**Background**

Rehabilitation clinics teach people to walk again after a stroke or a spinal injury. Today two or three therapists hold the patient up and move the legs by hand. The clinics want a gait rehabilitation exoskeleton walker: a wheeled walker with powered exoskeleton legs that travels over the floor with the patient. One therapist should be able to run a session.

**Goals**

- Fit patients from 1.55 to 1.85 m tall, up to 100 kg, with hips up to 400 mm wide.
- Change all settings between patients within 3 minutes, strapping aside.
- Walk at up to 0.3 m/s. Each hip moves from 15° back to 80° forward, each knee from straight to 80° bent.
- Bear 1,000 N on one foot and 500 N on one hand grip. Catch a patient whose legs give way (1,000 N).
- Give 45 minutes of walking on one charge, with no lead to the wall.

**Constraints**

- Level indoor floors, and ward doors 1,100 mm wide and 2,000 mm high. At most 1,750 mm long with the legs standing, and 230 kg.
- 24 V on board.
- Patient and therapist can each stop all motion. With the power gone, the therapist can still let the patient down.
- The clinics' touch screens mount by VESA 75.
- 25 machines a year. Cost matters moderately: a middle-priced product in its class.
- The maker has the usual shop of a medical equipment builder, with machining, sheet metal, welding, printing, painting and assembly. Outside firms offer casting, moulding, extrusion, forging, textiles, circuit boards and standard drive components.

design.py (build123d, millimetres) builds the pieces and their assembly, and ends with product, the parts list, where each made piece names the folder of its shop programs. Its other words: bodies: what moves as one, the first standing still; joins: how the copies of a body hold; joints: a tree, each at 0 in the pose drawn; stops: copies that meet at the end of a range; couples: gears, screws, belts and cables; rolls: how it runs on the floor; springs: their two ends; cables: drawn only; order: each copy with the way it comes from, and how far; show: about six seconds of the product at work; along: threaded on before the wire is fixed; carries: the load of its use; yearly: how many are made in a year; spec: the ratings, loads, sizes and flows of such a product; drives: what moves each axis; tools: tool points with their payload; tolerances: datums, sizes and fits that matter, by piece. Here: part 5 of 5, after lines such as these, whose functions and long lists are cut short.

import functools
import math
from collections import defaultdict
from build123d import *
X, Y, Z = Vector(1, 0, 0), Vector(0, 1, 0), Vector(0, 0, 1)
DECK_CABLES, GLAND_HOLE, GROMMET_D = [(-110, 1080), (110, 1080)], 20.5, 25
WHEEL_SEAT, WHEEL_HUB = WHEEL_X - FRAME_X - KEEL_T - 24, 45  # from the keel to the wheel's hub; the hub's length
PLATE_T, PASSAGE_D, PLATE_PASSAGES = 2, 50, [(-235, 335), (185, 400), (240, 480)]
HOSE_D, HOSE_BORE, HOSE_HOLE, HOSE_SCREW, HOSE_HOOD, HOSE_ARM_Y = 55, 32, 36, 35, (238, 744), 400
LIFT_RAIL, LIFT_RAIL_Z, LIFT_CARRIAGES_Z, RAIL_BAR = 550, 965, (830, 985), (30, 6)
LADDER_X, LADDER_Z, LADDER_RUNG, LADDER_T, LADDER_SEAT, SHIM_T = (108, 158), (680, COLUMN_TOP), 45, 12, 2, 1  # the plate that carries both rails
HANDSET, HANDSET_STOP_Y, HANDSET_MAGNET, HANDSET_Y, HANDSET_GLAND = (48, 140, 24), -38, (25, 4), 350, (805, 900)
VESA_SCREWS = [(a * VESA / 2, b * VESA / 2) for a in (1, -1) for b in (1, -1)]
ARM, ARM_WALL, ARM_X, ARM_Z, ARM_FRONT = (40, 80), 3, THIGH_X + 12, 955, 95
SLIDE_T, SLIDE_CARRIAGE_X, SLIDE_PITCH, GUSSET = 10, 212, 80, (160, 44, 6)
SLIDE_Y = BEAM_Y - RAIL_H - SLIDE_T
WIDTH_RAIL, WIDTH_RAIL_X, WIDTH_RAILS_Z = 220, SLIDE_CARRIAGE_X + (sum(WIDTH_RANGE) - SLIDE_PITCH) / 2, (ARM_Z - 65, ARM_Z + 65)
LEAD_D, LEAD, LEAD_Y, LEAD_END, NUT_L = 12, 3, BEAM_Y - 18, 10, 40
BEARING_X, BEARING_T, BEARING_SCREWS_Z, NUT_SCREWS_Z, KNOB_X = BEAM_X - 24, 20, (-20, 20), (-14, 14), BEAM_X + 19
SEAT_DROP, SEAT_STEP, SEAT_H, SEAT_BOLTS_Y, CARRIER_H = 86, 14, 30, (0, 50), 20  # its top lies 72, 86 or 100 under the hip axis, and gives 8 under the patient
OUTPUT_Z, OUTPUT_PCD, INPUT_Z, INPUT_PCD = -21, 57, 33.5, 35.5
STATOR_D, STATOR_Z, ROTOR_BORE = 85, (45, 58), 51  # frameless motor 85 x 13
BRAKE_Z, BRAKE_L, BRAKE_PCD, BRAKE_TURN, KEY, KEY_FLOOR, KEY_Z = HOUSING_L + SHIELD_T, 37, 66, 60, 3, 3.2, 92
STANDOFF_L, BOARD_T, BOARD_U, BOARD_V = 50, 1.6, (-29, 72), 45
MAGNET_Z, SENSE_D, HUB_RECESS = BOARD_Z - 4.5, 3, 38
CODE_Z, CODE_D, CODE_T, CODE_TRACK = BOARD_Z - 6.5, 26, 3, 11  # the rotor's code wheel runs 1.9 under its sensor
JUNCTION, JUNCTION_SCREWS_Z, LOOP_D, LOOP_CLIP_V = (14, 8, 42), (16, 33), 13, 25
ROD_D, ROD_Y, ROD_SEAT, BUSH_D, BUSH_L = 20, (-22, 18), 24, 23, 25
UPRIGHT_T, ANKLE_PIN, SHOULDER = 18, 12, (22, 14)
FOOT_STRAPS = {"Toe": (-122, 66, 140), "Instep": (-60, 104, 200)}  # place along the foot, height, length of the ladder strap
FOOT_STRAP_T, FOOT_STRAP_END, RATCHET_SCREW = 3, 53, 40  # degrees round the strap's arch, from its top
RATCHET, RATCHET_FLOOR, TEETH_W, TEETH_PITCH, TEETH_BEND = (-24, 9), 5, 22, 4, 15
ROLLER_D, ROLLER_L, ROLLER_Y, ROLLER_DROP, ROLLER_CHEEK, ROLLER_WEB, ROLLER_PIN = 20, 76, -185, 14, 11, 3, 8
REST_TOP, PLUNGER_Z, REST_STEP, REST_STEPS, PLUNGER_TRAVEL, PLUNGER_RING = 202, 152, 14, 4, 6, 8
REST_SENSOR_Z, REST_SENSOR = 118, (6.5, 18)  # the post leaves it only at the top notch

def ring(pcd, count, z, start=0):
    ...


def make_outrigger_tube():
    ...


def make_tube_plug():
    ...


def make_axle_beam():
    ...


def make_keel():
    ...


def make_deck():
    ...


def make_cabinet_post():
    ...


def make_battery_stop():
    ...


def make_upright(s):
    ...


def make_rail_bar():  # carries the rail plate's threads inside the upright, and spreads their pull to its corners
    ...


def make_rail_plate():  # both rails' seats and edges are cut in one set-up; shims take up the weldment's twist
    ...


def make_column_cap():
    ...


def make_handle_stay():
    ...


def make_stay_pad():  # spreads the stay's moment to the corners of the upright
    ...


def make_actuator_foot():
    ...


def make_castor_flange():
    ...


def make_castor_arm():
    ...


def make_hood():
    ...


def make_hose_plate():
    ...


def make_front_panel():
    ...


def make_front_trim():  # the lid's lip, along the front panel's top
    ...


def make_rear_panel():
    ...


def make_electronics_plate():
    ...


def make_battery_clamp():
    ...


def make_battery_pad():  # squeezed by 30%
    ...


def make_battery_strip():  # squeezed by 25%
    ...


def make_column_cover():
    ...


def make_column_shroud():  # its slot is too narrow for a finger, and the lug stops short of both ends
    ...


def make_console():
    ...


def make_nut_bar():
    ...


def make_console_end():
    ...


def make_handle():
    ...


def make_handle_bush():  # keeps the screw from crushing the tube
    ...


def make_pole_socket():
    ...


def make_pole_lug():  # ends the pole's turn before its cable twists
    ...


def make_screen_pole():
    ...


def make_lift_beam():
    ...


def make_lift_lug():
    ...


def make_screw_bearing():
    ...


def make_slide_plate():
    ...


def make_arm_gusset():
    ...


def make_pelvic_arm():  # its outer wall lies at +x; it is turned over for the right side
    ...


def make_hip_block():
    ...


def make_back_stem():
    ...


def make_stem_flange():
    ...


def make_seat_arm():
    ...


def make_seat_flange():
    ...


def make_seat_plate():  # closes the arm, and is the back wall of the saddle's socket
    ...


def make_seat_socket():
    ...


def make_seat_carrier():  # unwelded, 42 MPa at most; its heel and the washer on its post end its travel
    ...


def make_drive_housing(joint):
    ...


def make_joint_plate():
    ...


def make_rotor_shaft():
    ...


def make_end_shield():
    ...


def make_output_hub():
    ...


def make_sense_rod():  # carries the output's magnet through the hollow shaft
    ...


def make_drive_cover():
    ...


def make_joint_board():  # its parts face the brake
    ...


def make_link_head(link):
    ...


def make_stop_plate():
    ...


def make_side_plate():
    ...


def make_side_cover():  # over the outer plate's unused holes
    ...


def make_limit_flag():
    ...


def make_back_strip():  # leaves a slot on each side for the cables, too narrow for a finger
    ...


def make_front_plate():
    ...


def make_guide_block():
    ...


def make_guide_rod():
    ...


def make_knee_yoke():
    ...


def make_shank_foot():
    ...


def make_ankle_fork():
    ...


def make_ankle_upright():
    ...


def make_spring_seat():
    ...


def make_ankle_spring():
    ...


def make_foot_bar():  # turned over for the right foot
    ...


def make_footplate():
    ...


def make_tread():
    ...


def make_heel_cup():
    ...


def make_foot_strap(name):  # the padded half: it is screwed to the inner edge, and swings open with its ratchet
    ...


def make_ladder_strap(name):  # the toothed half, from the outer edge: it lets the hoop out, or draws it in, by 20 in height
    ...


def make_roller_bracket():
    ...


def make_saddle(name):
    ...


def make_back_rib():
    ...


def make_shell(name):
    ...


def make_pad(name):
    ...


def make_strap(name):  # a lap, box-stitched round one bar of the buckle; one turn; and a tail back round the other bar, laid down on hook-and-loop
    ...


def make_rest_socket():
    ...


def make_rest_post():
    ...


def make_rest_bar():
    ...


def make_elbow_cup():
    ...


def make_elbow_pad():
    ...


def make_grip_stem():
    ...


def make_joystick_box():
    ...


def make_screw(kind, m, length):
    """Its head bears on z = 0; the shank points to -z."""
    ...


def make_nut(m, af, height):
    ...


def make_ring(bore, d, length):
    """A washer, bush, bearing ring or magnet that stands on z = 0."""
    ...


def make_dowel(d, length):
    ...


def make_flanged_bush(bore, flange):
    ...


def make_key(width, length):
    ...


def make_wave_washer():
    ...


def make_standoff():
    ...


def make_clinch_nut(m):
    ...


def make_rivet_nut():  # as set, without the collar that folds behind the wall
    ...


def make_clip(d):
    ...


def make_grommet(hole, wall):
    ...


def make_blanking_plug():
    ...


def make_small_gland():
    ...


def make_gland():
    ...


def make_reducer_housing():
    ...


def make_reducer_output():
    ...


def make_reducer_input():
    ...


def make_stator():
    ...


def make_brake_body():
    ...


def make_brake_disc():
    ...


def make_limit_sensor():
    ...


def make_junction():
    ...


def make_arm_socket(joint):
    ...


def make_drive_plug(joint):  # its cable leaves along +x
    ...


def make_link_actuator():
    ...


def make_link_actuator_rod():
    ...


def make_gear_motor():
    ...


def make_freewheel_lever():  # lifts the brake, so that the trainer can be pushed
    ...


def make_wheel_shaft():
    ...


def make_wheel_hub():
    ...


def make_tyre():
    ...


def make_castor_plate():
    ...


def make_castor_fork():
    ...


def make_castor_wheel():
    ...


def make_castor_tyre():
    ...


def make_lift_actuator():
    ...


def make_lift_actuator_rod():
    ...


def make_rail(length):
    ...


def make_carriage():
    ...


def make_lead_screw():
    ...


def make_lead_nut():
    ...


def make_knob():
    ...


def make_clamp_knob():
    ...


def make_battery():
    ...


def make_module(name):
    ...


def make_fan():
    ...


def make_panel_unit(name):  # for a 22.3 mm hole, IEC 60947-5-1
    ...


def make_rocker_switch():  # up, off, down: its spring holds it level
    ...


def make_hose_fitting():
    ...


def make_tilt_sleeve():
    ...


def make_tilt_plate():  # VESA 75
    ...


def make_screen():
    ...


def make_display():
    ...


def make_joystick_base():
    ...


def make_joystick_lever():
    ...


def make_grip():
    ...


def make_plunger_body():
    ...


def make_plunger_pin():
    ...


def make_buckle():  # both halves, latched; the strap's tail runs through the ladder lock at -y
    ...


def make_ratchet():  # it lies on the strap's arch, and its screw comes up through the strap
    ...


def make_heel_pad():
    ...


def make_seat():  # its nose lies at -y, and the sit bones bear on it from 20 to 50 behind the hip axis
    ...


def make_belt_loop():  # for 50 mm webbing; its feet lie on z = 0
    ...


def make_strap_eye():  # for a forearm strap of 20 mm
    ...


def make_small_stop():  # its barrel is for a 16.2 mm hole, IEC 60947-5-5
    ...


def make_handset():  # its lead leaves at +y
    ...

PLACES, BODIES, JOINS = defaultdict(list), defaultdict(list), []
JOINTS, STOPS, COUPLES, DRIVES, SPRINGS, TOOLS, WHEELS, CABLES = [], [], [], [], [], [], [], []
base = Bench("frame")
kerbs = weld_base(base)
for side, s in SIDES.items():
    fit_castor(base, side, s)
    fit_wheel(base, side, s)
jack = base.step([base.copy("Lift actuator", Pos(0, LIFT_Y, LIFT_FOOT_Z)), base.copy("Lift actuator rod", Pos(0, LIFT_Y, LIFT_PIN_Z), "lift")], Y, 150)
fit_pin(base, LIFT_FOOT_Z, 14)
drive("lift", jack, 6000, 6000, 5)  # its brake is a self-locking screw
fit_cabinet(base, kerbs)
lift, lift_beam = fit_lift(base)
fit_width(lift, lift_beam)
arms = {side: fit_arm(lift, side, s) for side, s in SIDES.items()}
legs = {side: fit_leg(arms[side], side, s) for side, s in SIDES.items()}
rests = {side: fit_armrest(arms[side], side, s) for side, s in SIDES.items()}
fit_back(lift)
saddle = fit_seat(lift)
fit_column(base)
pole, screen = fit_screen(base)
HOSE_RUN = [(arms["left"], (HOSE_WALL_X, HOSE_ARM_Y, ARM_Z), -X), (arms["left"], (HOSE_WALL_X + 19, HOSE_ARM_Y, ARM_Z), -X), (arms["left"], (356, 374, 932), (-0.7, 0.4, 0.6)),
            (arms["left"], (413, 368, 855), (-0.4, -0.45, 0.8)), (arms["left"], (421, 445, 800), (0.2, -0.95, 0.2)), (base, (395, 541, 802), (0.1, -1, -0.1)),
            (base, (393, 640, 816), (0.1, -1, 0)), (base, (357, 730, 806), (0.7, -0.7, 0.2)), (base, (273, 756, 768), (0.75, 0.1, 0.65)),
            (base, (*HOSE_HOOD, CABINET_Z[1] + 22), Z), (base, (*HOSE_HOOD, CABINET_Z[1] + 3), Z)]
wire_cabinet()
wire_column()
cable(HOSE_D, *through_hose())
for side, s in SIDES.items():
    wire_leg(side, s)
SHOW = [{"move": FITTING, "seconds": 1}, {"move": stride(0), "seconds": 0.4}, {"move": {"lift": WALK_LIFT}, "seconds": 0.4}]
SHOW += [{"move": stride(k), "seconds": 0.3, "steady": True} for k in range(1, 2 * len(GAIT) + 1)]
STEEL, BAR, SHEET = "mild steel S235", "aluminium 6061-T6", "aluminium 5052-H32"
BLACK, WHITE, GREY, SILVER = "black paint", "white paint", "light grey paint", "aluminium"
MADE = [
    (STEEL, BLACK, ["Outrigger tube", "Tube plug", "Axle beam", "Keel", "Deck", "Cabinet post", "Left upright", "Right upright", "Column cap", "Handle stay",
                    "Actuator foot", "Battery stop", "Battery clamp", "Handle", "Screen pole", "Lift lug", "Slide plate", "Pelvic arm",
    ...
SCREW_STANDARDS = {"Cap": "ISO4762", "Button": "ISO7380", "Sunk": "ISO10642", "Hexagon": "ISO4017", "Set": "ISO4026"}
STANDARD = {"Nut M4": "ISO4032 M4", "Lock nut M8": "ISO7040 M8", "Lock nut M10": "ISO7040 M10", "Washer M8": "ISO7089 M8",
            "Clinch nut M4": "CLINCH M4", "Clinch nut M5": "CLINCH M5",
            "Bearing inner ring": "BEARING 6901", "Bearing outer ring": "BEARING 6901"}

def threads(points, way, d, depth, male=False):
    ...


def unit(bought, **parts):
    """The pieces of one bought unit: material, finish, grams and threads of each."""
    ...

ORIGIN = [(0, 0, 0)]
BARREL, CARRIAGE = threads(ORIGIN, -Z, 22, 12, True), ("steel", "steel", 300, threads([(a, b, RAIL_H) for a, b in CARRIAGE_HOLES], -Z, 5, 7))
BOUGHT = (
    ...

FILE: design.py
    unit("strain wave reducer unit, size 25, high-torque series (SHG), hollow shaft, 160 to 1, 87 N m, 229 N m peak", Reducer_housing=("steel", "steel", 1428),
         Reducer_output=("steel", "steel", 420, threads(ring(OUTPUT_PCD, 12, OUTPUT_Z), Z, 4, 6)), Reducer_input=("steel", "steel", 200, threads(ring(INPUT_PCD, 6, INPUT_Z), -Z, 3, 4.5)))
    | unit("frameless brushless motor 85 x 13, 24 V 400 W, 0.9 N m at 4250 rpm, 2.5 N m peak, with Hall sensors and thermistor", Stator=("laminated silicon steel", "copper", 335), Rotor=("steel", "nickel", 120))
    | unit("spring-applied brake 2 N m, 24 V, bore 10, 76 x 37, flange", Brake=(STEEL, "zinc steel", 764), Brake_disc=("steel", "blackened steel", 53))
    | unit("parallel key DIN6885 A 3 x 3 x 10", Brake_key=("steel C45", "steel", 0.7))
    | unit("parallel key DIN6885 A 6 x 6 x 32", Wheel_key=("steel C45", "steel", 9))
    | {f"Dowel {d}x{length}": {"bought": f"hardened dowel pin {d} m6 x {length}, steel, ISO 8734", "material": "hardened steel, 60 HRC", "finish": "steel", "grams": grams}
       for d, length, grams in ((6, 20, 4.4), (6, 40, 8.9), (8, 40, 15.8), (8, 50, 19.7), (8, 100, 39.4), (12, 40, 35.5))}
    | {f"P-clip {d}": {"bought": f"cable clip for {d} mm and an M4 screw, nylon, drawn shut", "material": "PA6", "finish": "black plastic", "grams": 0.6} for d in (4, 5, 7, LOOP_D)}
    | {"Wave washer": {"bought": "wave spring washer 17 x 24 x 0.25, for 17 mm shaft, 30 N", "material": "spring steel", "finish": "steel", "grams": 0.4, "flexible": True}}
    | unit("steel rivet nut M4 with flat head, for a 6 mm hole, as set", Rivet_nut=("steel", "zinc steel", 1.4, threads([(0, 0, -4.2)], -Z, 4, 4.5)))
    | unit("nylon cable gland M12 x 1.5, 3.5 to 7 mm", Small_gland=("PA6", "black plastic", 4, threads(ORIGIN, -Z, 12, 8, True)))
    | unit("reflective code wheel 26 x 3, bore 10, 200 lines on radius 11, for an optical encoder", Code_wheel=("aluminium", "chrome", 3.7))
    | unit("encoder magnet 6 x 2.5, NdFeB, magnetised across its diameter", Sense_magnet=("neodymium", "nickel", 0.5))
    | unit("plain polymer bush 3 x 5 x 5, dry-running", Sense_bush=("acetal (POM)", "black plastic", 0.1))
    | unit("peelable shim 6.4 x 44 x 1, in leaves of 0.05, stainless", Shim=("stainless steel", "stainless steel", 11.7))
    | unit("brass spacer M3, 50 long, male and female",
           Standoff=("brass", "brass", 11, threads(ORIGIN, -Z, 3, 6, True) + threads([(0, 0, STANDOFF_L)], -Z, 3, 7)))
    | unit("nylon cable gland M20 x 1.5, wide range, 7 to 15 mm", Cable_gland=("PA6", "black plastic", 13, threads(ORIGIN, -Z, 20, 8, True)))
    | unit("nylon lock nut M12 x 1.5 for a cable gland", Small_gland_nut=("PA6", "black plastic", 1, threads(ORIGIN, Z, 12, 5)))
    | unit("nylon lock nut M20 x 1.5 for a cable gland", Gland_nut=("PA6", "black plastic", 2, threads(ORIGIN, Z, 20, 5)))
    | unit("inductive limit sensor 24 V with lamp, 20 x 13 x 8", Limit_sensor=("PBT-GF30", "dark red plastic", 6))
    | unit("inductive sensor 24 V, 6.5 x 18, flush, 2 mm on aluminium, NC", Rest_sensor=("stainless steel", "stainless steel", 4))
    | unit("flat sensor junction, two keyed sockets and a 5 mm lead, 42 x 14 x 8", Sensor_junction=("PA6", "black plastic", 8))
    | unit("keyed hybrid connector 24 V, coding A, 3 x 30 A and 20 small contacts: flange socket and angled, latching plug", Arm_socket=("zinc", "nickel", 55), Drive_plug=("PA6", "black plastic", 60))
    | unit("keyed hybrid connector 24 V, coding B, 3 x 30 A and 20 small contacts: flange socket and angled, latching plug", Knee_socket=("zinc", "nickel", 55), Knee_plug=("PA6", "black plastic", 60))
    | unit("wrapped composite bush 20 x 23 x 25", Guide_bush=("steel", "bronze", 19))
    | unit("flanged composite bush 12 x 14 x 9, flange 20", Ankle_bush=("steel", "bronze", 4))
    | unit("flanged composite bush 10 x 12 x 9, flange 18", Screw_bush=("steel", "bronze", 3))
    | unit("large or penny washer ISO7093 M8, 24 x 2, zinc steel", Stop_washer=("steel", "zinc steel", 6))
    | unit("large or penny washer ISO7093 M4, 12 x 1, zinc steel", Strap_washer=("steel", "zinc steel", 0.8))
    | unit("shaft-end washer 8.4 x 30 x 4", Wheel_washer=("steel", "zinc steel", 20))
    | unit("compact linear actuator 24 V 2.5 A, 1500 N, 6 mm/s, stroke 120, self-locking, with potentiometer and load cell",
           Link_actuator=("aluminium and zinc", BLACK, 640), Link_actuator_rod=("stainless steel", "chrome", 160))
    | unit("self-locking linear actuator 24 V 6 A, 6000 N, 5 mm/s, 300 stroke, with potentiometer", Lift_actuator=("aluminium and zinc", SILVER, 1632), Lift_actuator_rod=("stainless steel", "chrome", 820))
    | unit("right-angle gear motor 24 V 250 W, 50 to 1, 30 N m, 75 N m peak, with brake, freewheel lever and encoder", Gear_motor=("aluminium and steel", BLACK, 5400),
           Freewheel_lever=("steel", "red paint", 45),
           Wheel_shaft=("steel", "steel", 330, threads([(0, 0, WHEEL_HUB - 1)], -Z, 8, 20)))
    | unit("drive wheel 200 x 55, polyurethane on aluminium, bore 20 with keyway", Wheel_hub=("aluminium", SILVER, 750), Tyre=("polyurethane rubber", "#b3ad6e rubber", 1080))
    | unit("hospital swivel castor with front pedal, 125 x 32, plugged on a plate 60 x 60, 150 kg", Castor_plate=("steel", "zinc steel", 190), Castor_fork=("PA6-GF30", "white plastic", 330),
           Castor_wheel=("PA6", "black plastic", 190), Castor_tyre=("rubber", "#5a5650 rubber", 150))
    | unit("profile rail and carriage 20, standard, 550 long, 17.8 kN", Lift_rail=("steel", "steel", 1215), Lift_carriage=CARRIAGE)
    | unit("profile rail and carriage 20, standard, 220 long, 17.8 kN", Width_rail=("steel", "steel", 485), Width_carriage=CARRIAGE)
    | unit("lead screw Tr12x3, right- and left-hand, self-locking, with block nuts", Lead_screw=("steel", "steel", 450),
           Lead_nut=("bronze", "bronze", 260, threads([(0, SLIDE_Y + SLIDE_T - LEAD_Y, z) for z in NUT_SCREWS_Z], Y, 5, 11)))
    | unit("star knob 50, bore 10, for a set screw", Width_knob=("PA6", "black plastic", 40, threads([(13, 0, 8)], -X, 6, 8)))
    | unit("star knob 32 with stud M6 x 16", Clamp_knob=("PA6", "black plastic", 15, threads(ORIGIN, -Z, 6, 16, True)))
    | unit("sealed lead battery 12 V 40 Ah, 197 x 165 x 170", Battery=("lead in ABS", "dark grey plastic", 12200))
    | unit("brushless servo drive 24 V, 25 A, 60 A peak, CAN, Hall inputs, safe torque off, brake output with a release input", Servo_drive=("aluminium", "black anodised", 260))
    | unit("fanless embedded computer 24 V 20 W, with two CAN ports and a fused 24 V 2 A output", Computer=("aluminium", SILVER, 750))
    | unit("five-channel actuator driver 24 V, 10 A, CAN, with enable, emergency lowering and four load cell inputs, and pinch stop", Actuator_driver=("aluminium", "black anodised", 220))
    | unit("two-channel safety relay 24 V, three safety contacts and one to signal", Safety_relay=("PA6", "yellow plastic", 200))
    | unit("contactor 24 V DC 150 A", Contactor=("PA6", "black plastic", 400))
    | unit("battery fuse holder 24 V, 100 A, with a 15 A way for the charger", Main_fuse=("PA6", "black plastic", 90))
    | unit("fuse box 24 V 100 A, three ways of 5 A, with through stud and return bar", Fuse_box=("PA6", "black plastic", 180))
    | unit("brake release unit 24 V 10 A, with its own 1 Ah NiMH battery and charger, and a handset input", Release_unit=("aluminium", "blue paint", 520))
    | unit("fuse block 24 V 150 A, six ways of 40 A and one of 15 A, with return bar", Drive_fuses=("PA6", "black plastic", 190))
    | unit("cabinet fan 24 V 2 W, 80 x 80 x 25", Fan=("PBT-GF30", "black plastic", 80))
    | unit("compact mushroom stop button 24 V, M22, twist release, 2 NC", Stop_button=("PA6", "red plastic", 45, BARREL))
    | unit("compact key switch 24 V, M22, 1 NO", Key_switch=("zinc", "chrome", 50, BARREL))
    | unit("compact key switch 24 V, M22, two latching positions, 1 NO and 1 NC", Release_key=("zinc", "chrome", 50, BARREL))
    | unit("short mushroom stop button 24 V, M16, head 30, twist release, 2 NC", Rest_stop=("PA6", "red plastic", 14, threads(ORIGIN, -Z, 16, 11, True)))
    | unit("panel nut M16 x 1", Rest_stop_nut=("PA6", "black plastic", 1, threads(ORIGIN, Z, 16, 4)))
    | unit("handset 24 V with stop button (2 NC), four hold-to-run keys, a holding magnet and 3 m of coiled lead",
           Handset=("ABS", "dark grey plastic", 115, threads([(0, HANDSET_STOP_Y, HANDSET[2])], -Z, 16, 13)),
           Handset_stop=("PA6", "red plastic", 14, threads(ORIGIN, -Z, 16, 11, True)), Handset_magnet=("neodymium", "nickel", 15))
    | unit("snap-in rocker switch 24 V, (on)-off-(on), spring-centred, for a cut-out 19.2 x 12.9", Rocker_switch=("PA6", "black plastic", 5))
    | unit("battery isolator switch 24 V 150 A, M22", Isolator=("PA6", "red plastic", 90, BARREL))
    | unit("three-pin charging socket 24 V 10 A, M22, with drive inhibit", Charging_socket=("zinc", "black plastic", 30, BARREL))
    | unit("panel nut M22 x 1.5", Panel_nut=("PA6", "black plastic", 3, threads(ORIGIN, Z, 22, 6)))
    | unit("flange fitting for corrugated conduit 55", Hose_fitting=("PA6", "black plastic", 30))
    | unit("tilt head with friction hinge, VESA 75, for 25 mm tube", Tilt_sleeve=("aluminium", BLACK, 90, threads([(19, 0, -18)], -X, 6, 6.4)), Tilt_plate=("aluminium", BLACK, 80))
    | unit("touch screen 10.1 inch, 24 V 8 W, VESA 75", Screen=("ABS", "black plastic", 640, threads([(x, y, 0) for x, y in VESA_SCREWS], Z, 4, 7)), Display=("glass", "#cfe6f2 plastic", 70))
    | unit("two-axis Hall joystick 3.3 V, spring-centred, with gaiter", Joystick_base=("PA6", "black plastic", 60), Joystick_lever=("PA6", "black plastic", 20))
    | unit("rubber hand grip 30 x 133, bore 22", Grip=("rubber", "black rubber", 70))
    | unit("index plunger M12x1.5, pin 6, travel 6, no rest position", Plunger_body=("steel", "blackened steel", 16, threads([(0, 0, -1)], -Z, 12, 19, True)), Plunger_pin=("steel", "black plastic", 16))
    | unit("distance ring for index plungers, 12 x 17 x 8", Plunger_ring=("steel", "blackened steel", 7))

    | unit("open rubber grommet for a 25 mm hole in a 3 mm wall", Grommet=("rubber", "black rubber", 2))
    | unit("open rubber grommet for a 50 mm hole in a 2 mm wall", Large_grommet=("rubber", "black rubber", 4))
    | unit("open rubber grommet for a 36 mm hole in a 3 mm wall", Arm_grommet=("rubber", "black rubber", 3))
    | unit("closed rubber grommet for a 36 mm hole in a 3 mm wall", Blanking_plug=("rubber", "black rubber", 4))
    | unit("rubber buffer 40 x 15 with a stud M8, 1500 N", Heel_pad=("rubber on steel", "black rubber", 38, threads(ORIGIN, -Z, 8, 7.5, True)))
    | unit("short-nosed padded saddle 157 x 170 on a flat steel pan, two M8 inserts, 135 kg", Seat=("polyurethane on steel", "black plastic", 420, threads([(0, y, 0) for y in SEAT_BOLTS_Y], Z, 8, 12)))
    | unit("ratchet buckle with release lever for a 22 mm ladder strap, with an M4 insert", Ratchet=("aluminium", "black anodised", 20, threads([(0, 0, FOOT_STRAP_T)], Z, 4, RATCHET_FLOOR)))
    | {f"{name} ladder": {"bought": f"ladder strap 22 x {length}, teeth at 4 mm, with one eye", "material": "TPU", "finish": "black plastic", "grams": round(0.07 * length)}
       for name, (_, _, length) in FOOT_STRAPS.items()}
    | unit("footman loop for 50 mm webbing, stainless, holes 74 apart", Belt_loop=("stainless steel", "stainless steel", 17))
    | unit("rectangular strap eye for 20 mm webbing, stainless, with a stud M4 x 8", Strap_eye=("stainless steel", "stainless steel", 6, threads(ORIGIN, -Z, 4, 8, True)))
    | unit("rubber edge bush 12 x 9 x 5", Pole_bush=("rubber", "black rubber", 0.3))
    | unit("side-release buckle with ladder lock, for 50 mm webbing, 1500 N", Buckle=("acetal (POM)", "#2c2d30 plastic", 22))
    | unit("polyurethane guide roller 20 x 76 on a bronze sleeve, bore 8", Toe_roller=("polyurethane", "#a39a4a plastic", 40))
    | unit("force-sensing resistor 38 mm, 3.3 V", Force_sensor=("PET", "black plastic", 1))
)


def catalogue():
    pieces = {name: {"folder": name.lower().replace(" ", "_"), "material": material, "finish": finish} for material, finish, names in MADE for name in names}
    screws = {name: f"{SCREW_STANDARDS[name.split()[0]]} {name.split()[-1]}" + " 12.9" * name.startswith("Cap") for name in PLACES if name.split()[0] in SCREW_STANDARDS}
    return pieces | {name: {"bought": bought, "finish": "zinc steel"} for name, bought in screws.items()} | {name: {"bought": bought} for name, bought in STANDARD.items()} | BOUGHT


if __name__ == "__main__":
    assembly = Compound(children=[
        *[place * make_axle_beam() for place in PLACES["Axle beam"]],  # Axle beam
        *[place * make_keel() for place in PLACES["Keel"]],  # Keel
        *[place * make_outrigger_tube() for place in PLACES["Outrigger tube"]],  # Outrigger tube
        *[place * make_upright(1) for place in PLACES["Left upright"]],  # Left upright
        *[place * make_upright(-1) for place in PLACES["Right upright"]],  # Right upright
        *[place * make_rail_bar() for place in PLACES["Rail bar"]],  # Rail bar
        *[place * make_deck() for place in PLACES["Deck"]],  # Deck
        *[place * make_column_cap() for place in PLACES["Column cap"]],  # Column cap
        *[place * make_actuator_foot() for place in PLACES["Actuator foot"]],  # Actuator foot
        *[place * make_handle_stay() for place in PLACES["Handle stay"]],  # Handle stay
        *[place * make_stay_pad() for place in PLACES["Stay pad"]],  # Stay pad
        *[place * make_cabinet_post() for place in PLACES["Cabinet post"]],  # Cabinet post
        *[place * make_battery_stop() for place in PLACES["Battery stop"]],  # Battery stop
        *[place * make_tube_plug() for place in PLACES["Tube plug"]],  # Tube plug
        *[place * make_castor_flange() for place in PLACES["Castor flange"]],  # Castor flange
        *[place * make_castor_arm() for place in PLACES["Castor arm"]],  # Castor arm
        *[place * make_electronics_plate() for place in PLACES["Electronics plate"]],  # Electronics plate
        *[place * make_battery_clamp() for place in PLACES["Battery clamp"]],  # Battery clamp
        *[place * make_battery_pad() for place in PLACES["Battery pad"]],  # Battery pad
        *[place * make_battery_strip() for place in PLACES["Battery strip"]],  # Battery strip
        *[place * make_hose_plate() for place in PLACES["Hose plate"]],  # Hose plate
        *[place * make_hood() for place in PLACES["Hood"]],  # Hood
        *[place * make_front_panel() for place in PLACES["Front panel"]],  # Front panel
        *[place * make_front_trim() for place in PLACES["Front trim"]],  # Front trim
        *[place * make_rear_panel() for place in PLACES["Rear panel"]],  # Rear panel
        *[place * make_rail_plate() for place in PLACES["Rail plate"]],  # Rail plate
        *[place * make_column_shroud() for place in PLACES["Column shroud"]],  # Column shroud
        *[place * make_lift_beam() for place in PLACES["Lift beam"]],  # Lift beam
        *[place * make_lift_lug() for place in PLACES["Lift lug"]],  # Lift lug
        *[place * make_screw_bearing() for place in PLACES["Screw bearing"]],  # Screw bearing
        *[place * make_pelvic_arm() for place in PLACES["Pelvic arm"]],  # Pelvic arm
        *[place * make_slide_plate() for place in PLACES["Slide plate"]],  # Slide plate
        *[place * make_arm_gusset() for place in PLACES["Arm gusset"]],  # Arm gusset
        *[place * make_hip_block() for place in PLACES["Hip block"]],  # Hip block
        *[place * make_drive_housing("hip") for place in PLACES["Hip housing"]],  # Hip housing
        *[place * make_rotor_shaft() for place in PLACES["Rotor shaft"]],  # Rotor shaft
        *[place * make_end_shield() for place in PLACES["End shield"]],  # End shield
        *[place * make_output_hub() for place in PLACES["Output hub"]],  # Output hub
        *[place * make_sense_rod() for place in PLACES["Sense rod"]],  # Sense rod
        *[place * make_joint_board() for place in PLACES["Joint board"]],  # Joint board
        *[place * make_drive_cover() for place in PLACES["Drive cover"]],  # Drive cover
        *[place * make_joint_plate() for place in PLACES["Joint plate"]],  # Joint plate
        *[place * make_knee_yoke() for place in PLACES["Knee yoke"]],  # Knee yoke
        *[place * make_guide_block() for place in PLACES["Guide block"]],  # Guide block
        *[place * make_guide_rod() for place in PLACES["Guide rod"]],  # Guide rod
        *[place * make_link_head("thigh") for place in PLACES["Thigh head"]],  # Thigh head
        *[place * make_side_plate() for place in PLACES["Side plate"]],  # Side plate
        *[place * make_side_cover() for place in PLACES["Side cover"]],  # Side cover
        *[place * make_limit_flag() for place in PLACES["Limit flag"]],  # Limit flag
        *[place * make_saddle("Thigh") for place in PLACES["Thigh saddle"]],  # Thigh saddle
        *[place * make_front_plate() for place in PLACES["Front plate"]],  # Front plate
        *[place * make_back_strip() for place in PLACES["Back strip"]],  # Back strip
        *[place * make_stop_plate() for place in PLACES["Stop plate"]],  # Stop plate
        *[place * make_drive_housing("knee") for place in PLACES["Knee housing"]],  # Knee housing
        *[place * make_shank_foot() for place in PLACES["Shank foot"]],  # Shank foot
        *[place * make_ankle_fork() for place in PLACES["Ankle fork"]],  # Ankle fork
        *[place * make_link_head("shank") for place in PLACES["Shank head"]],  # Shank head
        *[place * make_saddle("Shank") for place in PLACES["Shank saddle"]],  # Shank saddle
        *[place * make_spring_seat() for place in PLACES["Spring seat"]],  # Spring seat
        *[place * make_ankle_spring() for place in PLACES["Ankle spring"]],  # Ankle spring
        *[place * make_footplate() for place in PLACES["Footplate"]],  # Footplate
        *[place * make_roller_bracket() for place in PLACES["Roller bracket"]],  # Roller bracket
        *[place * make_tread() for place in PLACES["Tread"]],  # Tread
        *[place * make_heel_cup() for place in PLACES["Heel cup"]],  # Heel cup
        *[place * make_foot_strap("Toe") for place in PLACES["Toe strap"]],  # Toe strap
        *[place * make_foot_strap("Instep") for place in PLACES["Instep strap"]],  # Instep strap
        *[place * make_foot_bar() for place in PLACES["Foot bar"]],  # Foot bar
        *[place * make_ankle_upright() for place in PLACES["Ankle upright"]],  # Ankle upright
        *[place * make_shell("Shank") for place in PLACES["Shank shell"]],  # Shank shell
        *[place * make_strap("Shank") for place in PLACES["Shank strap"]],  # Shank strap
        *[place * make_pad("Shank") for place in PLACES["Shank pad"]],  # Shank pad
        *[place * make_shell("Thigh") for place in PLACES["Thigh shell"]],  # Thigh shell
        *[place * make_strap("Thigh") for place in PLACES["Thigh strap"]],  # Thigh strap
        *[place * make_pad("Thigh") for place in PLACES["Thigh pad"]],  # Thigh pad
        *[place * make_rest_socket() for place in PLACES["Rest socket"]],  # Rest socket
        *[place * make_rest_post() for place in PLACES["Rest post"]],  # Rest post
        *[place * make_rest_bar() for place in PLACES["Rest bar"]],  # Rest bar
        *[place * make_elbow_cup() for place in PLACES["Elbow cup"]],  # Elbow cup
        *[place * make_elbow_pad() for place in PLACES["Elbow pad"]],  # Elbow pad
        *[place * make_grip_stem() for place in PLACES["Grip stem"]],  # Grip stem
        *[place * make_joystick_box() for place in PLACES["Joystick box"]],  # Joystick box
        *[place * make_back_stem() for place in PLACES["Back stem"]],  # Back stem
        *[place * make_stem_flange() for place in PLACES["Stem flange"]],  # Stem flange
        *[place * make_back_rib() for place in PLACES["Back rib"]],  # Back rib
        *[place * make_shell("Back") for place in PLACES["Back shell"]],  # Back shell
        *[place * make_strap("Back") for place in PLACES["Pelvic belt"]],  # Pelvic belt
        *[place * make_pad("Back") for place in PLACES["Back pad"]],  # Back pad
        *[place * make_seat_arm() for place in PLACES["Seat arm"]],  # Seat arm
        *[place * make_seat_flange() for place in PLACES["Seat flange"]],  # Seat flange
        *[place * make_seat_plate() for place in PLACES["Seat plate"]],  # Seat plate
        *[place * make_seat_socket() for place in PLACES["Seat socket"]],  # Seat socket
        *[place * make_seat_carrier() for place in PLACES["Seat carrier"]],  # Seat carrier
        *[place * make_column_cover() for place in PLACES["Column cover"]],  # Column cover
        *[place * make_console() for place in PLACES["Console"]],  # Console
        *[place * make_nut_bar() for place in PLACES["Nut bar"]],  # Nut bar
        *[place * make_console_end() for place in PLACES["Console end"]],  # Console end
        *[place * make_handle() for place in PLACES["Handle"]],  # Handle
        *[place * make_handle_bush() for place in PLACES["Handle bush"]],  # Handle bush
        *[place * make_pole_socket() for place in PLACES["Pole socket"]],  # Pole socket
        *[place * make_screen_pole() for place in PLACES["Screen pole"]],  # Screen pole
        *[place * make_pole_lug() for place in PLACES["Pole lug"]],  # Pole lug
        *[place * make_clinch_nut(5) for place in PLACES["Clinch nut M5"]],  # Clinch nut M5
        *[place * make_rivet_nut() for place in PLACES["Rivet nut"]],  # Rivet nut
        *[place * make_castor_plate() for place in PLACES["Castor plate"]],  # Castor plate
        *[place * make_castor_fork() for place in PLACES["Castor fork"]],  # Castor fork
        *[place * make_castor_wheel() for place in PLACES["Castor wheel"]],  # Castor wheel
        *[place * make_castor_tyre() for place in PLACES["Castor tyre"]],  # Castor tyre
        *[place * make_gear_motor() for place in PLACES["Gear motor"]],  # Gear motor
        *[place * make_wheel_shaft() for place in PLACES["Wheel shaft"]],  # Wheel shaft
        *[place * make_freewheel_lever() for place in PLACES["Freewheel lever"]],  # Freewheel lever
        *[place * make_key(6, 32) for place in PLACES["Wheel key"]],  # Wheel key
        *[place * make_wheel_hub() for place in PLACES["Wheel hub"]],  # Wheel hub
        *[place * make_tyre() for place in PLACES["Tyre"]],  # Tyre
        *[place * make_ring(8.4, 30, 4) for place in PLACES["Wheel washer"]],  # Wheel washer
        *[place * make_lift_actuator() for place in PLACES["Lift actuator"]],  # Lift actuator
        *[place * make_lift_actuator_rod() for place in PLACES["Lift actuator rod"]],  # Lift actuator rod
        *[place * make_nut(10, 16, 11.4) for place in PLACES["Lock nut M10"]],  # Lock nut M10
        *[place * make_nut(20, 26, 5) for place in PLACES["Gland nut"]],  # Gland nut
        *[place * make_gland() for place in PLACES["Cable gland"]],  # Cable gland
        *[place * make_clinch_nut(4) for place in PLACES["Clinch nut M4"]],  # Clinch nut M4
        *[place * make_grommet(PASSAGE_D, PLATE_T) for place in PLACES["Large grommet"]],  # Large grommet
        *[place * make_module("Servo drive") for place in PLACES["Servo drive"]],  # Servo drive
        *[place * make_module("Computer") for place in PLACES["Computer"]],  # Computer
        *[place * make_module("Actuator driver") for place in PLACES["Actuator driver"]],  # Actuator driver
        *[place * make_module("Safety relay") for place in PLACES["Safety relay"]],  # Safety relay
        *[place * make_module("Contactor") for place in PLACES["Contactor"]],  # Contactor
        *[place * make_module("Fuse box") for place in PLACES["Fuse box"]],  # Fuse box
        *[place * make_module("Drive fuses") for place in PLACES["Drive fuses"]],  # Drive fuses
        *[place * make_module("Main fuse") for place in PLACES["Main fuse"]],  # Main fuse
        *[place * make_module("Release unit") for place in PLACES["Release unit"]],  # Release unit
        *[place * make_battery() for place in PLACES["Battery"]],  # Battery
        *[place * make_hose_fitting() for place in PLACES["Hose fitting"]],  # Hose fitting
        *[place * make_ring(22, 29, 6) for place in PLACES["Panel nut"]],  # Panel nut
        *[place * make_panel_unit("Stop button") for place in PLACES["Stop button"]],  # Stop button
        *[place * make_panel_unit("Isolator") for place in PLACES["Isolator"]],  # Isolator
        *[place * make_panel_unit("Release key") for place in PLACES["Release key"]],  # Release key
        *[place * make_panel_unit("Charging socket") for place in PLACES["Charging socket"]],  # Charging socket
        *[place * make_fan() for place in PLACES["Fan"]],  # Fan
        *[place * make_nut(4, 7, 3.2) for place in PLACES["Nut M4"]],  # Nut M4
        *[place * make_ring(6.4, 44, SHIM_T) for place in PLACES["Shim"]],  # Shim
        *[place * make_rail(LIFT_RAIL) for place in PLACES["Lift rail"]],  # Lift rail
        *[place * make_carriage() for place in PLACES["Lift carriage"]],  # Lift carriage
        *[place * make_rail(WIDTH_RAIL) for place in PLACES["Width rail"]],  # Width rail
        *[place * make_carriage() for place in PLACES["Width carriage"]],  # Width carriage
        *[place * make_dowel(6, 40) for place in PLACES["Dowel 6x40"]],  # Dowel 6x40
        *[place * make_lead_screw() for place in PLACES["Lead screw"]],  # Lead screw
        *[place * make_lead_nut() for place in PLACES["Lead nut"]],  # Lead nut
        *[place * make_flanged_bush(LEAD_END, 18) for place in PLACES["Screw bush"]],  # Screw bush
        *[place * make_knob() for place in PLACES["Width knob"]],  # Width knob
        *[place * make_ring(8.4, 16, 1.6) for place in PLACES["Washer M8"]],  # Washer M8
        *[place * make_nut(8, 13, 9.2) for place in PLACES["Lock nut M8"]],  # Lock nut M8
        *[place * make_grommet(GROMMET_D, ARM_WALL) for place in PLACES["Grommet"]],  # Grommet
        *[place * make_grommet(HOSE_HOLE, ARM_WALL) for place in PLACES["Arm grommet"]],  # Arm grommet
        *[place * make_blanking_plug() for place in PLACES["Blanking plug"]],  # Blanking plug
        *[place * make_arm_socket("hip") for place in PLACES["Arm socket"]],  # Arm socket
        *[place * make_drive_plug("hip") for place in PLACES["Drive plug"]],  # Drive plug
        *[place * make_arm_socket("knee") for place in PLACES["Knee socket"]],  # Knee socket
        *[place * make_drive_plug("knee") for place in PLACES["Knee plug"]],  # Knee plug
        *[place * make_handset() for place in PLACES["Handset"]],  # Handset
        *[place * make_small_stop() for place in PLACES["Handset stop"]],  # Handset stop
        *[place * make_ring(0, *HANDSET_MAGNET) for place in PLACES["Handset magnet"]],  # Handset magnet
        *[place * make_dowel(8, 40) for place in PLACES["Dowel 8x40"]],  # Dowel 8x40
        *[place * make_stator() for place in PLACES["Stator"]],  # Stator
        *[place * make_reducer_housing() for place in PLACES["Reducer housing"]],  # Reducer housing
        *[place * make_reducer_output() for place in PLACES["Reducer output"]],  # Reducer output
        *[place * make_reducer_input() for place in PLACES["Reducer input"]],  # Reducer input
        *[place * make_ring(ROTOR_BORE, 61.8, 15) for place in PLACES["Rotor"]],  # Rotor
        *[place * make_ring(12, 15.8, 6) for place in PLACES["Bearing inner ring"]],  # Bearing inner ring
        *[place * make_ring(15.9, 24, 6) for place in PLACES["Bearing outer ring"]],  # Bearing outer ring
        *[place * make_wave_washer() for place in PLACES["Wave washer"]],  # Wave washer
        *[place * make_ring(SENSE_D + 0.05, 5.08, 5) for place in PLACES["Sense bush"]],  # Sense bush
        *[place * make_key(KEY, 10) for place in PLACES["Brake key"]],  # Brake key
        *[place * make_brake_body() for place in PLACES["Brake"]],  # Brake
        *[place * make_brake_disc() for place in PLACES["Brake disc"]],  # Brake disc
        *[place * make_ring(10.02, CODE_D, CODE_T) for place in PLACES["Code wheel"]],  # Code wheel
        *[place * make_ring(0, 6, 2.5) for place in PLACES["Sense magnet"]],  # Sense magnet
        *[place * make_standoff() for place in PLACES["Standoff"]],  # Standoff
        *[place * make_dowel(8, 50) for place in PLACES["Dowel 8x50"]],  # Dowel 8x50
        *[place * make_limit_sensor() for place in PLACES["Limit sensor"]],  # Limit sensor
        *[place * make_junction() for place in PLACES["Sensor junction"]],  # Sensor junction
        *[place * make_clip(LOOP_D) for place in PLACES["P-clip 13"]],  # P-clip 13
        *[place * make_ring(ROD_D + 0.06, BUSH_D, BUSH_L) for place in PLACES["Guide bush"]],  # Guide bush
        *[place * make_ring(8.4, 24, 2) for place in PLACES["Stop washer"]],  # Stop washer
        *[place * make_link_actuator() for place in PLACES["Link actuator"]],  # Link actuator
        *[place * make_link_actuator_rod() for place in PLACES["Link actuator rod"]],  # Link actuator rod
        *[place * make_clip(5) for place in PLACES["P-clip 5"]],  # P-clip 5
        *[place * make_clip(4) for place in PLACES["P-clip 4"]],  # P-clip 4
        *[place * make_clip(7) for place in PLACES["P-clip 7"]],  # P-clip 7
        *[place * make_ring(ROLLER_PIN + 0.08, ROLLER_D, ROLLER_L) for place in PLACES["Toe roller"]],  # Toe roller
        *[place * make_dowel(ROLLER_PIN, 100) for place in PLACES["Dowel 8x100"]],  # Dowel 8x100
        *[place * make_ratchet() for place in PLACES["Ratchet"]],  # Ratchet
        *[place * make_ladder_strap("Toe") for place in PLACES["Toe ladder"]],  # Toe ladder
        *[place * make_ladder_strap("Instep") for place in PLACES["Instep ladder"]],  # Instep ladder
        *[place * make_heel_pad() for place in PLACES["Heel pad"]],  # Heel pad
        *[place * make_ring(0, 38, 0.3) for place in PLACES["Force sensor"]],  # Force sensor
        *[place * make_ring(4.3, 12, 1) for place in PLACES["Strap washer"]],  # Strap washer
        *[place * make_flanged_bush(ANKLE_PIN, 20) for place in PLACES["Ankle bush"]],  # Ankle bush
        *[place * make_dowel(12, 40) for place in PLACES["Dowel 12x40"]],  # Dowel 12x40
        *[place * make_buckle() for place in PLACES["Buckle"]],  # Buckle
        *[place * make_small_gland() for place in PLACES["Small gland"]],  # Small gland
        *[place * make_nut(12, 17, 5) for place in PLACES["Small gland nut"]],  # Small gland nut
        *[place * make_belt_loop() for place in PLACES["Belt loop"]],  # Belt loop
        *[place * make_strap_eye() for place in PLACES["Strap eye"]],  # Strap eye
        *[place * make_small_stop() for place in PLACES["Rest stop"]],  # Rest stop
        *[place * make_ring(16, 20, 4) for place in PLACES["Rest stop nut"]],  # Rest stop nut
        *[place * make_grip() for place in PLACES["Grip"]],  # Grip
        *[place * make_joystick_base() for place in PLACES["Joystick base"]],  # Joystick base
        *[place * make_joystick_lever() for place in PLACES["Joystick lever"]],  # Joystick lever
        *[place * make_ring(12.1, 17, PLUNGER_RING) for place in PLACES["Plunger ring"]],  # Plunger ring
        *[place * make_plunger_body() for place in PLACES["Plunger body"]],  # Plunger body
        *[place * make_plunger_pin() for place in PLACES["Plunger pin"]],  # Plunger pin
        *[place * make_ring(0, *REST_SENSOR) for place in PLACES["Rest sensor"]],  # Rest sensor
        *[place * make_seat() for place in PLACES["Seat"]],  # Seat
        *[place * make_panel_unit("Key switch") for place in PLACES["Key switch"]],  # Key switch
        *[place * make_rocker_switch() for place in PLACES["Rocker switch"]],  # Rocker switch
        *[place * make_dowel(6, 20) for place in PLACES["Dowel 6x20"]],  # Dowel 6x20
        *[place * make_ring(9, 12.3, 5) for place in PLACES["Pole bush"]],  # Pole bush
        *[place * make_clamp_knob() for place in PLACES["Clamp knob"]],  # Clamp knob
        *[place * make_tilt_sleeve() for place in PLACES["Tilt sleeve"]],  # Tilt sleeve
        *[place * make_tilt_plate() for place in PLACES["Tilt plate"]],  # Tilt plate
        *[place * make_screen() for place in PLACES["Screen"]],  # Screen
        *[place * make_display() for place in PLACES["Display"]],  # Display
        *[place * make_screw("Button", 3, 8) for place in PLACES["Button screw M3x8"]],  # Button screw M3x8
        *[place * make_screw("Button", 4, 8) for place in PLACES["Button screw M4x8"]],  # Button screw M4x8
        *[place * make_screw("Button", 4, 10) for place in PLACES["Button screw M4x10"]],  # Button screw M4x10
        *[place * make_screw("Button", 4, 12) for place in PLACES["Button screw M4x12"]],  # Button screw M4x12
        *[place * make_screw("Button", 4, 16) for place in PLACES["Button screw M4x16"]],  # Button screw M4x16
        *[place * make_screw("Button", 4, 35) for place in PLACES["Button screw M4x35"]],  # Button screw M4x35
        *[place * make_screw("Button", 5, 8) for place in PLACES["Button screw M5x8"]],  # Button screw M5x8
        *[place * make_screw("Button", 5, 12) for place in PLACES["Button screw M5x12"]],  # Button screw M5x12
        *[place * make_screw("Button", 5, 16) for place in PLACES["Button screw M5x16"]],  # Button screw M5x16
        *[place * make_screw("Button", 5, 25) for place in PLACES["Button screw M5x25"]],  # Button screw M5x25
        *[place * make_screw("Button", 6, 16) for place in PLACES["Button screw M6x16"]],  # Button screw M6x16
        *[place * make_screw("Button", 8, 16) for place in PLACES["Button screw M8x16"]],  # Button screw M8x16
        *[place * make_screw("Button", 8, 20) for place in PLACES["Button screw M8x20"]],  # Button screw M8x20
        *[place * make_screw("Button", 8, 25) for place in PLACES["Button screw M8x25"]],  # Button screw M8x25
        *[place * make_screw("Button", 8, 30) for place in PLACES["Button screw M8x30"]],  # Button screw M8x30
        *[place * make_screw("Button", 8, 40) for place in PLACES["Button screw M8x40"]],  # Button screw M8x40
        *[place * make_screw("Cap", 3, 6) for place in PLACES["Cap screw M3x6"]],  # Cap screw M3x6
        *[place * make_screw("Cap", 3, 12) for place in PLACES["Cap screw M3x12"]],  # Cap screw M3x12
        *[place * make_screw("Cap", 3, 16) for place in PLACES["Cap screw M3x16"]],  # Cap screw M3x16
        *[place * make_screw("Cap", 3, 30) for place in PLACES["Cap screw M3x30"]],  # Cap screw M3x30
        *[place * make_screw("Cap", 4, 8) for place in PLACES["Cap screw M4x8"]],  # Cap screw M4x8
        *[place * make_screw("Cap", 4, 16) for place in PLACES["Cap screw M4x16"]],  # Cap screw M4x16
        *[place * make_screw("Cap", 4, 25) for place in PLACES["Cap screw M4x25"]],  # Cap screw M4x25
        *[place * make_screw("Cap", 4, 45) for place in PLACES["Cap screw M4x45"]],  # Cap screw M4x45
        *[place * make_screw("Cap", 4, 55) for place in PLACES["Cap screw M4x55"]],  # Cap screw M4x55
        *[place * make_screw("Cap", 5, 16) for place in PLACES["Cap screw M5x16"]],  # Cap screw M5x16
        *[place * make_screw("Cap", 5, 20) for place in PLACES["Cap screw M5x20"]],  # Cap screw M5x20
        *[place * make_screw("Cap", 6, 14) for place in PLACES["Cap screw M6x14"]],  # Cap screw M6x14
        *[place * make_screw("Cap", 6, 16) for place in PLACES["Cap screw M6x16"]],  # Cap screw M6x16
        *[place * make_screw("Cap", 6, 20) for place in PLACES["Cap screw M6x20"]],  # Cap screw M6x20
        *[place * make_screw("Cap", 6, 30) for place in PLACES["Cap screw M6x30"]],  # Cap screw M6x30
        *[place * make_screw("Cap", 6, 35) for place in PLACES["Cap screw M6x35"]],  # Cap screw M6x35
        *[place * make_screw("Cap", 8, 20) for place in PLACES["Cap screw M8x20"]],  # Cap screw M8x20
        *[place * make_screw("Cap", 8, 25) for place in PLACES["Cap screw M8x25"]],  # Cap screw M8x25
        *[place * make_screw("Cap", 8, 30) for place in PLACES["Cap screw M8x30"]],  # Cap screw M8x30
        *[place * make_screw("Cap", 8, 35) for place in PLACES["Cap screw M8x35"]],  # Cap screw M8x35
        *[place * make_screw("Cap", 8, 55) for place in PLACES["Cap screw M8x55"]],  # Cap screw M8x55
        *[place * make_screw("Cap", 8, 80) for place in PLACES["Cap screw M8x80"]],  # Cap screw M8x80
        *[place * make_screw("Cap", 8, 110) for place in PLACES["Cap screw M8x110"]],  # Cap screw M8x110
        *[place * make_screw("Cap", 10, 45) for place in PLACES["Cap screw M10x45"]],  # Cap screw M10x45
        *[place * make_screw("Hexagon", 6, 12) for place in PLACES["Hexagon bolt M6x12"]],  # Hexagon bolt M6x12
        *[place * make_screw("Set", 6, 8) for place in PLACES["Set screw M6x8"]],  # Set screw M6x8
        *[place * make_screw("Sunk", 4, 8) for place in PLACES["Sunk screw M4x8"]],  # Sunk screw M4x8
        *[place * make_screw("Sunk", 4, 12) for place in PLACES["Sunk screw M4x12"]],  # Sunk screw M4x12
        *[place * make_screw("Sunk", 4, 16) for place in PLACES["Sunk screw M4x16"]],  # Sunk screw M4x16
        *[place * make_screw("Sunk", 5, 16) for place in PLACES["Sunk screw M5x16"]],  # Sunk screw M5x16
        *[place * make_screw("Sunk", 5, 20) for place in PLACES["Sunk screw M5x20"]],  # Sunk screw M5x20
        *[place * make_screw("Sunk", 6, 25) for place in PLACES["Sunk screw M6x25"]],  # Sunk screw M6x25
        *[place * make_screw("Sunk", 8, 20) for place in PLACES["Sunk screw M8x20"]],  # Sunk screw M8x20
    ])

product = {
    "name": "Gait rehabilitation exoskeleton walker",
    "yearly": 25,
    "pieces": catalogue(),
    "bodies": dict(BODIES),
    "joins": JOINS,
    "joints": JOINTS,
    "stops": STOPS,
    "couples": COUPLES,
    "springs": SPRINGS,
    "drives": DRIVES,
    "tools": TOOLS,
    "rolls": {"along": [0, -1, 0], "wheels": WHEELS},
    # Supply: two 12 V 40 Ah batteries in series, 24 V, in 16 mm2: 100 A main fuse, isolator, fuse box. Only the charging socket (10 A, fused at 15) lies ahead of the isolator.
    # Logic rail, 24 V, 5 A a way, from the fuse box: computer (screen, fan and both CAN buses), safety relay, and the release unit's charger.
    #   Joint boards: 24 V (2 A fuse) and CAN from the computer, by a 5 mm lead to each arm's sockets. A board makes 5 V and 3.3 V, and reads the output's magnet, the rotor's optical code wheel,
    #   the limit sensor and the winding's thermistor; at the hip also the joystick and the armrest's sensor, and at the knee the two force sensors under the tread.
    #   Their bus runs from knee to knee, past both hips and the computer. A solder jumper, closed on the two knees' boards only, ends it in 120 ohms (ISO 11898-2).
    # Drive rail, 24 V, 25 A when walking and 160 A for a second, behind the contactor: all eleven drives hang on it.
    #   Six servo drives of 25 A (60 A peak), each by two cores of 4 mm2 from its own 40 A fuse.
    #   Drives 2 and 3: wheel motors, 13 A, with their brakes and encoders, by a 9 mm hybrid cable each, down through the deck.
    #   Drives 1, 4, 5 and 6: hips and knees, 19 A (53 A peak). A 10 mm cable takes each one's phases (2.5 mm2), Hall sensors and brake (0.6 A) through the hose to a socket
    #   on the arm. From there each joint has a 13 mm cable of its own, which also holds the board's bus and, to the knee, the shank actuator's cores.
    #   A joint whose current or lag passes the limit set for the patient (a spasm, a trapped foot) stops all four.
    #   Actuator driver, from the 15 A fuse: the lift (6 A, by the spring-centred rocker, the handset or the screen) or the four links (2.5 A, a potentiometer and a load cell each,
    #   by 5 mm leads through the hose), only while a hand holds the control. A link that meets 50 N more than it set out with stops, and runs 25 back.
    # Stop circuit, two channels in series to the safety relay: five stop buttons (one on each armrest, on the handset, the console and the rear panel), the key switch, the release key
    #   and the charging socket's inhibit. An armrest's button goes by the joystick's lead, the hip's cable and a 4 mm lead of its own through the hose, past every board.
    #   The relay drops the contactor, opens the servo drives' safe torque off (passed on beside their bus) and the actuator driver's enable, and tells the computer.
    #   All six brakes then close by their springs, and the five actuators lock themselves.
    # Release, without power: its key stays turned, and the release unit holds all four leg brakes open from its own battery (2.4 A, 20 minutes). Only then does it feed the handset's keys,
    #   which lower the lift or run the links out, so whoever lets the patient down stands at the legs. The saddle carries the patient, and the legs fold under 810 N at the foot,
    #   where 1330 N would lift the castors. A lever on each gear motor frees its wheel.
    "cables": CABLES,
    "order": base.steps,
    "tolerances": {"together": [["Pelvic arm", "Hip block"]]},  # their two dowel holes
    "show": SHOW,
    "carries": [{"on": [leg["plate"] for leg in legs.values()], "newtons": 1000}, {"on": [saddle], "newtons": 1000}],
    "spec": {
        "grams": 180000,
        "volts": 24,
        "mates": [["Tilt plate-1", "VESA 75"]],
        "loads": [{"on": legs["left"]["plate"], "newtons": 1000, "way": [0, 0, -1]}, {"on": "Grip stem-1", "newtons": 500, "way": [0, 0, -1]}],  # on one foot; leaning on one hand
    },
}
